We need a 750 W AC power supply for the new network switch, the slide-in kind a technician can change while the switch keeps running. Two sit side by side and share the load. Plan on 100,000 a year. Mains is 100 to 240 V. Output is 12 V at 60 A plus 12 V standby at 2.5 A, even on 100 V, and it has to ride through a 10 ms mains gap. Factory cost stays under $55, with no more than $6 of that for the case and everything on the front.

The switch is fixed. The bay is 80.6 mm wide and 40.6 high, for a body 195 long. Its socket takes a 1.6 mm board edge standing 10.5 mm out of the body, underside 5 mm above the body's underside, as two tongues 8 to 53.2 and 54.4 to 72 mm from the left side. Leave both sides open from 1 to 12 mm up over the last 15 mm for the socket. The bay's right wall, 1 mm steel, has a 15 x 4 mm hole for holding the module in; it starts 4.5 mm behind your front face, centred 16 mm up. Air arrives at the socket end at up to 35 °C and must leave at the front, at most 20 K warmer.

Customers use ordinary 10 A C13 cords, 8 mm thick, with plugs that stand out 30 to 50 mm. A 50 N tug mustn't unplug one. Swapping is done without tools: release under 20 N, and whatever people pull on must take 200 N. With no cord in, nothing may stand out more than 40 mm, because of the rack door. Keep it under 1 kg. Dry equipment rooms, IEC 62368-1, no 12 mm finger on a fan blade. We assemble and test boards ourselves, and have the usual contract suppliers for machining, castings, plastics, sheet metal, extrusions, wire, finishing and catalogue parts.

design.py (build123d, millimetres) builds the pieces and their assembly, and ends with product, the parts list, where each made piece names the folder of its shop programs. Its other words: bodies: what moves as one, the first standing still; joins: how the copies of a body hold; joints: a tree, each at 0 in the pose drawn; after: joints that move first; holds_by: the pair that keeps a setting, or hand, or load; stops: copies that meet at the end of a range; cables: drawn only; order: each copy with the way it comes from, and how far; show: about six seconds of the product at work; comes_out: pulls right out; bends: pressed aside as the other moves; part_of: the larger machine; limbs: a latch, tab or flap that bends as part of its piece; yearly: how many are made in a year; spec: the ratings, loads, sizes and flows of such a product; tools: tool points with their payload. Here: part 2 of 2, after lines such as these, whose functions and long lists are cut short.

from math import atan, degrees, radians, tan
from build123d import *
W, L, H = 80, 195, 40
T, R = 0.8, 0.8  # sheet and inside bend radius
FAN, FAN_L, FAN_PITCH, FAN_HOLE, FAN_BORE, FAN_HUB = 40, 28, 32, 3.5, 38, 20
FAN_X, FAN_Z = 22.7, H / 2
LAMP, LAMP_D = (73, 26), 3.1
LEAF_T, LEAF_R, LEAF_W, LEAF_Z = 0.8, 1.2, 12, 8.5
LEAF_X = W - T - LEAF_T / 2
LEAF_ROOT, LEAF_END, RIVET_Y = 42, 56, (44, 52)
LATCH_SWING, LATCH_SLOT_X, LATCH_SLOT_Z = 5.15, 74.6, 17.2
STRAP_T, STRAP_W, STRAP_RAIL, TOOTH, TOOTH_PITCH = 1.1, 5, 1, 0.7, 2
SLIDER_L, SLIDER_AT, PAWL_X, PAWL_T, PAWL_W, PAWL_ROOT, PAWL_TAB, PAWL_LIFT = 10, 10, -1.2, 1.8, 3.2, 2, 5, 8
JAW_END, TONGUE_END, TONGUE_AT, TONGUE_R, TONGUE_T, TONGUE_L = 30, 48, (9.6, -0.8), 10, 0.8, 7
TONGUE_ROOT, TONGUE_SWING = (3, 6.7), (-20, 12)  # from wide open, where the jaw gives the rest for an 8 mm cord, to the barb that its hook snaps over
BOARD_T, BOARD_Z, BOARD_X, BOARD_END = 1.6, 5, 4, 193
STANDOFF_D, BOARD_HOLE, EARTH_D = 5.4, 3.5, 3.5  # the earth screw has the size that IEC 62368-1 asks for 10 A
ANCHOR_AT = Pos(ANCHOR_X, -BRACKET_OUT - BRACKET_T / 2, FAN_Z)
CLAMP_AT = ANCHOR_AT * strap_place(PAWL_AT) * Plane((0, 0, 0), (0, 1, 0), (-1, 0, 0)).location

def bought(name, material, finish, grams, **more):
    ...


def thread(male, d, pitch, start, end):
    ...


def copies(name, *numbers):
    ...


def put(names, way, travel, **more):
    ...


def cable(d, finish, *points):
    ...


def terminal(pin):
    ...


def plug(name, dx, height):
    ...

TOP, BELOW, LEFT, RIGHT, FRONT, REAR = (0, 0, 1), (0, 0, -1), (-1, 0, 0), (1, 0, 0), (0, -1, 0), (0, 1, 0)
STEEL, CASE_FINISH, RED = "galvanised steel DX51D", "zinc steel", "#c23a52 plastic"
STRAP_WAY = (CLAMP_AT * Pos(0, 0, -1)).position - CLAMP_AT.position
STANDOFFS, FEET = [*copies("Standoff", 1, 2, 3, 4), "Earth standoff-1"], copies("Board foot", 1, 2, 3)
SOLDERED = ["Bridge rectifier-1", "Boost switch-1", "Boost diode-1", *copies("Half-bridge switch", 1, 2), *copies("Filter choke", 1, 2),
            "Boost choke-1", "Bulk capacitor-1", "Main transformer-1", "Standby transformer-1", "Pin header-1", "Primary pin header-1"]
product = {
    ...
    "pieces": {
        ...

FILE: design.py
        "Earth screw": bought("pan screw M3.5 x 6, cross recess", "cold-heading steel C10C", CASE_FINISH, 0.8, threads=[thread(True, EARTH_D, 0.6, (0, 0, 0), (0, 0, -6))]),
        "Sink screw": {"bought": "ISO7045 M3x6 with locking patch"},
        "Device screw": {"bought": "ISO7045 M3x8 with locking patch"},
        "Boost switch screw": {"bought": "ISO7045 M3x10 with locking patch"},
    },
    "bodies": {"case": ["Base-1"], "rotor": ["Fan rotor-1"], "clamp": ["Cord clamp-1"]},

    "joins": [
        *[[standoff, "Base-1", "press"] for standoff in STANDOFFS],  # clinched: the sheet flows into a groove under the head
        ["Latch grip-1", "Latch leaf-1", "overmould"],
        ["Mains inlet-1", "Front panel-1", "snap"],
        ["Status lamp-1", "Front panel-1", "snap"],
        ["Retainer strap-1", "Retainer bracket-1", "snap"],
        ["Fan pad-1", "Base-1", "glue"],
        *[[liner, "Base-1", "glue"] for liner in ("Case liner-1", "Side liner-1")],
        *[[f"{name}-1", "Cover-1", "glue"] for name in ("Top liner", "Rating label", "Airflow label", "Hazard label")],
        *[[part, "Main board-1", "solder"] for part in SOLDERED],
        *[[part, "Main board-1", "glue"] for part in ("Bulk capacitor-1", "Boost choke-1", "Main transformer-1")],
        *[[foot, "Case liner-1", "glue"] for foot in FEET],
        ["Top pad-1", "Top liner-1", "glue"],
        ["Pin header-1", "Control board-1", "solder"],
        ["Primary pin header-1", "Primary control board-1", "solder"],
    ],
    "joints": [
        {"name": "fan", "type": "hinge", "on": "case", "moves": "rotor", "at": [FAN_X, T, FAN_Z], "axis": REAR},
        {"name": "clamp", "type": "slide", "on": "case", "moves": "clamp", "at": list(CLAMP_AT.position), "axis": list(STRAP_WAY), "range": [-2 * TOOTH_PITCH, 4 * TOOTH_PITCH],
         "after": {"pawl": PAWL_LIFT}, "comes_out": True, "holds_by": ["Cord clamp-1", "Retainer strap-1"]},
    ],
    "limbs": [
        {"name": "latch", "of": "Latch leaf-1", "box": [[60, -30, 0], [W + 4, LEAF_ROOT, 2 * LEAF_Z]], "at": [LEAF_X, LEAF_ROOT, LEAF_Z], "axis": BELOW,
         "range": [0, LATCH_SWING], "with": ["Latch grip-1"]},
        {"name": "pawl", "of": "Cord clamp-1", "box": [[PAWL_X - PAWL_T - 0.3, -2, -6], [0.3, 2, SLIDER_L - PAWL_ROOT - 0.2]],
         "at": list((CLAMP_AT * Pos(PAWL_X - PAWL_T / 2, 0, SLIDER_L - PAWL_ROOT - 0.2)).position), "axis": BELOW, "range": [0, PAWL_LIFT]},
        {"name": "tongue", "of": "Cord clamp-1", "box": [[TONGUE_ROOT[0], 4.5, -1], [22, 11, TONGUE_L + 1]],
         "at": list((CLAMP_AT * Pos(*TONGUE_ROOT, TONGUE_L / 2)).position), "axis": list(STRAP_WAY), "range": list(TONGUE_SWING)},
    ],
    "bends": [["Retainer strap-1", "Cord clamp-1"]],
    "stops": [{"joint": "latch", "at": LATCH_SWING, "between": ["latch", "Front panel-1"]}],
    "cables": [
        cable(2.2, "brown plastic", terminal("L"), ((57, 32, 28), RIGHT), plug("mains", -3.96, 11)),
        cable(2.2, "blue plastic", terminal("N"), ((55, 28, 19), TOP), ((65, 28, 26), RIGHT), plug("mains", 3.96, 11)),
        cable(2.2, "#8fb52a plastic", terminal("PE"), ((64, 24, 19), RIGHT), ((67.1, 17.9, BOARD_Z + 6.5), BELOW)),
        cable(2.6, "black rubber", ((40, T + FAN_L, 30), REAR), ((45.5, 60, 34), REAR), ((46.5, 122, 34), REAR), plug("fan", 0, 6)),
        cable(2, "black rubber", ((LAMP[0], 7, LAMP[1]), REAR), ((73.5, 55, 34), REAR), ((73.5, 118, 34), REAR), plug("lamp", 0, 6)),
    ],
    "order": [
        {"put": ["Base-1"]},
        put(STANDOFFS, BELOW, 8),
        {"put": ["Latch leaf-1", "Latch grip-1"], "path": [[-3.6, 0, 0], [0, 0, 42]]},
        put(copies("Rivet", 1, 2), RIGHT, 8),
        put("Fan pad-1", TOP, 42),
        {"group": "front", "steps": [
            {"put": ["Front panel-1"]}, put("Mains inlet-1", FRONT, 28), put("Status lamp-1", FRONT, 10),
            put(["Fan frame-1", "Fan rotor-1"], REAR, 10), put("Fan screw-1", FRONT, 12),
            {"put": ["Retainer bracket-1"], "path": [[-2.5, 0, 0], [0, -12, 0]]}, put("Fan screw-2", FRONT, 12),
            put("Handle washer-1", FRONT, 5), put("Handle-1", FRONT, 10), put(copies("Handle screw", 1, 2), REAR, 40)]},
        put("@front", TOP, 42),
        put("Case screw-8", BELOW, 8), put("Case screw-9", RIGHT, 8),
        put("Toothed washer-1", TOP, 40), put("Earth lug-1", TOP, 40), put("Toothed washer-2", TOP, 40), put("Earth screw-1", TOP, 40),
        put(["Case liner-1", "Side liner-1"], TOP, 42), put(FEET, TOP, 42),
        {"group": "power stage", "steps": [
            {"put": ["Heat sink-1"]}, put("Thermal pad-1", RIGHT, 12),
            put(["Bridge rectifier-1", "Boost switch-1", "Boost diode-1", *copies("Half-bridge switch", 1, 2)], RIGHT, 12),
            put([*copies("Device screw", 1, 2, 3, 4), "Boost switch screw-1"], RIGHT, 12)]},
        {"group": "control card", "steps": [{"put": ["Control board-1"]}, put("Pin header-1", RIGHT, 8)]},
        {"group": "primary card", "steps": [{"put": ["Primary control board-1"]}, put("Primary pin header-1", RIGHT, 8)]},
        {"group": "converter", "steps": [
            {"put": ["Main board-1"]}, put("@power stage", TOP, 35), put(copies("Sink screw", 1, 2, 3), BELOW, 10),
            put([*copies("Filter choke", 1, 2), "Boost choke-1", "Bulk capacitor-1", "Main transformer-1", "Standby transformer-1"], TOP, 35),
            put("@control card", TOP, 35), put("@primary card", TOP, 35)]},
        put("@converter", TOP, 42),
        put(copies("Board screw", 1, 2, 3, 4), TOP, 40),
        {"group": "lid", "steps": [{"put": ["Cover-1"]}, put("Top liner-1", BELOW, 30), put("Top pad-1", BELOW, 30)]},
        put("@lid", TOP, 30),
        put(copies("Case screw", 1, 2, 3), LEFT, 8), put(copies("Case screw", 4, 5, 6), RIGHT, 8), put("Case screw-7", TOP, 8),
        put(["Rating label-1", "Airflow label-1", "Hazard label-1"], TOP, 5),
        {"group": "retainer", "steps": [{"put": ["Retainer strap-1"]}, put("Cord clamp-1", STRAP_WAY, 25)]},  # threaded on from the tail
        put("@retainer", FRONT, 10),
    ],
    "show": [
        {"light": True, "seconds": 0.5},
        {"move": {"fan": 1800}, "seconds": 2, "steady": True},
        {"move": {"tongue": TONGUE_SWING[0]}, "seconds": 0.4},
        {"move": {"tongue": TONGUE_SWING[1]}, "seconds": 0.5},
        {"move": {"pawl": PAWL_LIFT}, "seconds": 0.3},
        {"move": {"clamp": 4 * TOOTH_PITCH}, "seconds": 0.5},
        {"move": {"clamp": -2 * TOOTH_PITCH}, "seconds": 0.6},
        {"move": {"pawl": 0}, "seconds": 0.3},
        {"move": {"latch": LATCH_SWING}, "seconds": 0.7},
        {"move": {"latch": 0}, "seconds": 0.7},
    ],
    "spec": {
        "size": [None, W, H], "grams": 830, "volts": 230, "watts": 750,
        "mates": [["Mains inlet-1", "C14"], ["Front panel-1", "fan 40 seat"], ["Fan frame-1", "fan 40"]],
        "swap": {"pull": FRONT, "grip": "Handle-1", "release": "latch", "tools": False},
        "air": {"in": REAR, "watts": 90, "rise": 15},
        "loads": [{"on": "Handle-1", "newtons": 200, "way": FRONT}, {"on": "Retainer strap-1", "newtons": 50, "way": FRONT, "at": list(ANCHOR_AT.position)}],
    },
}
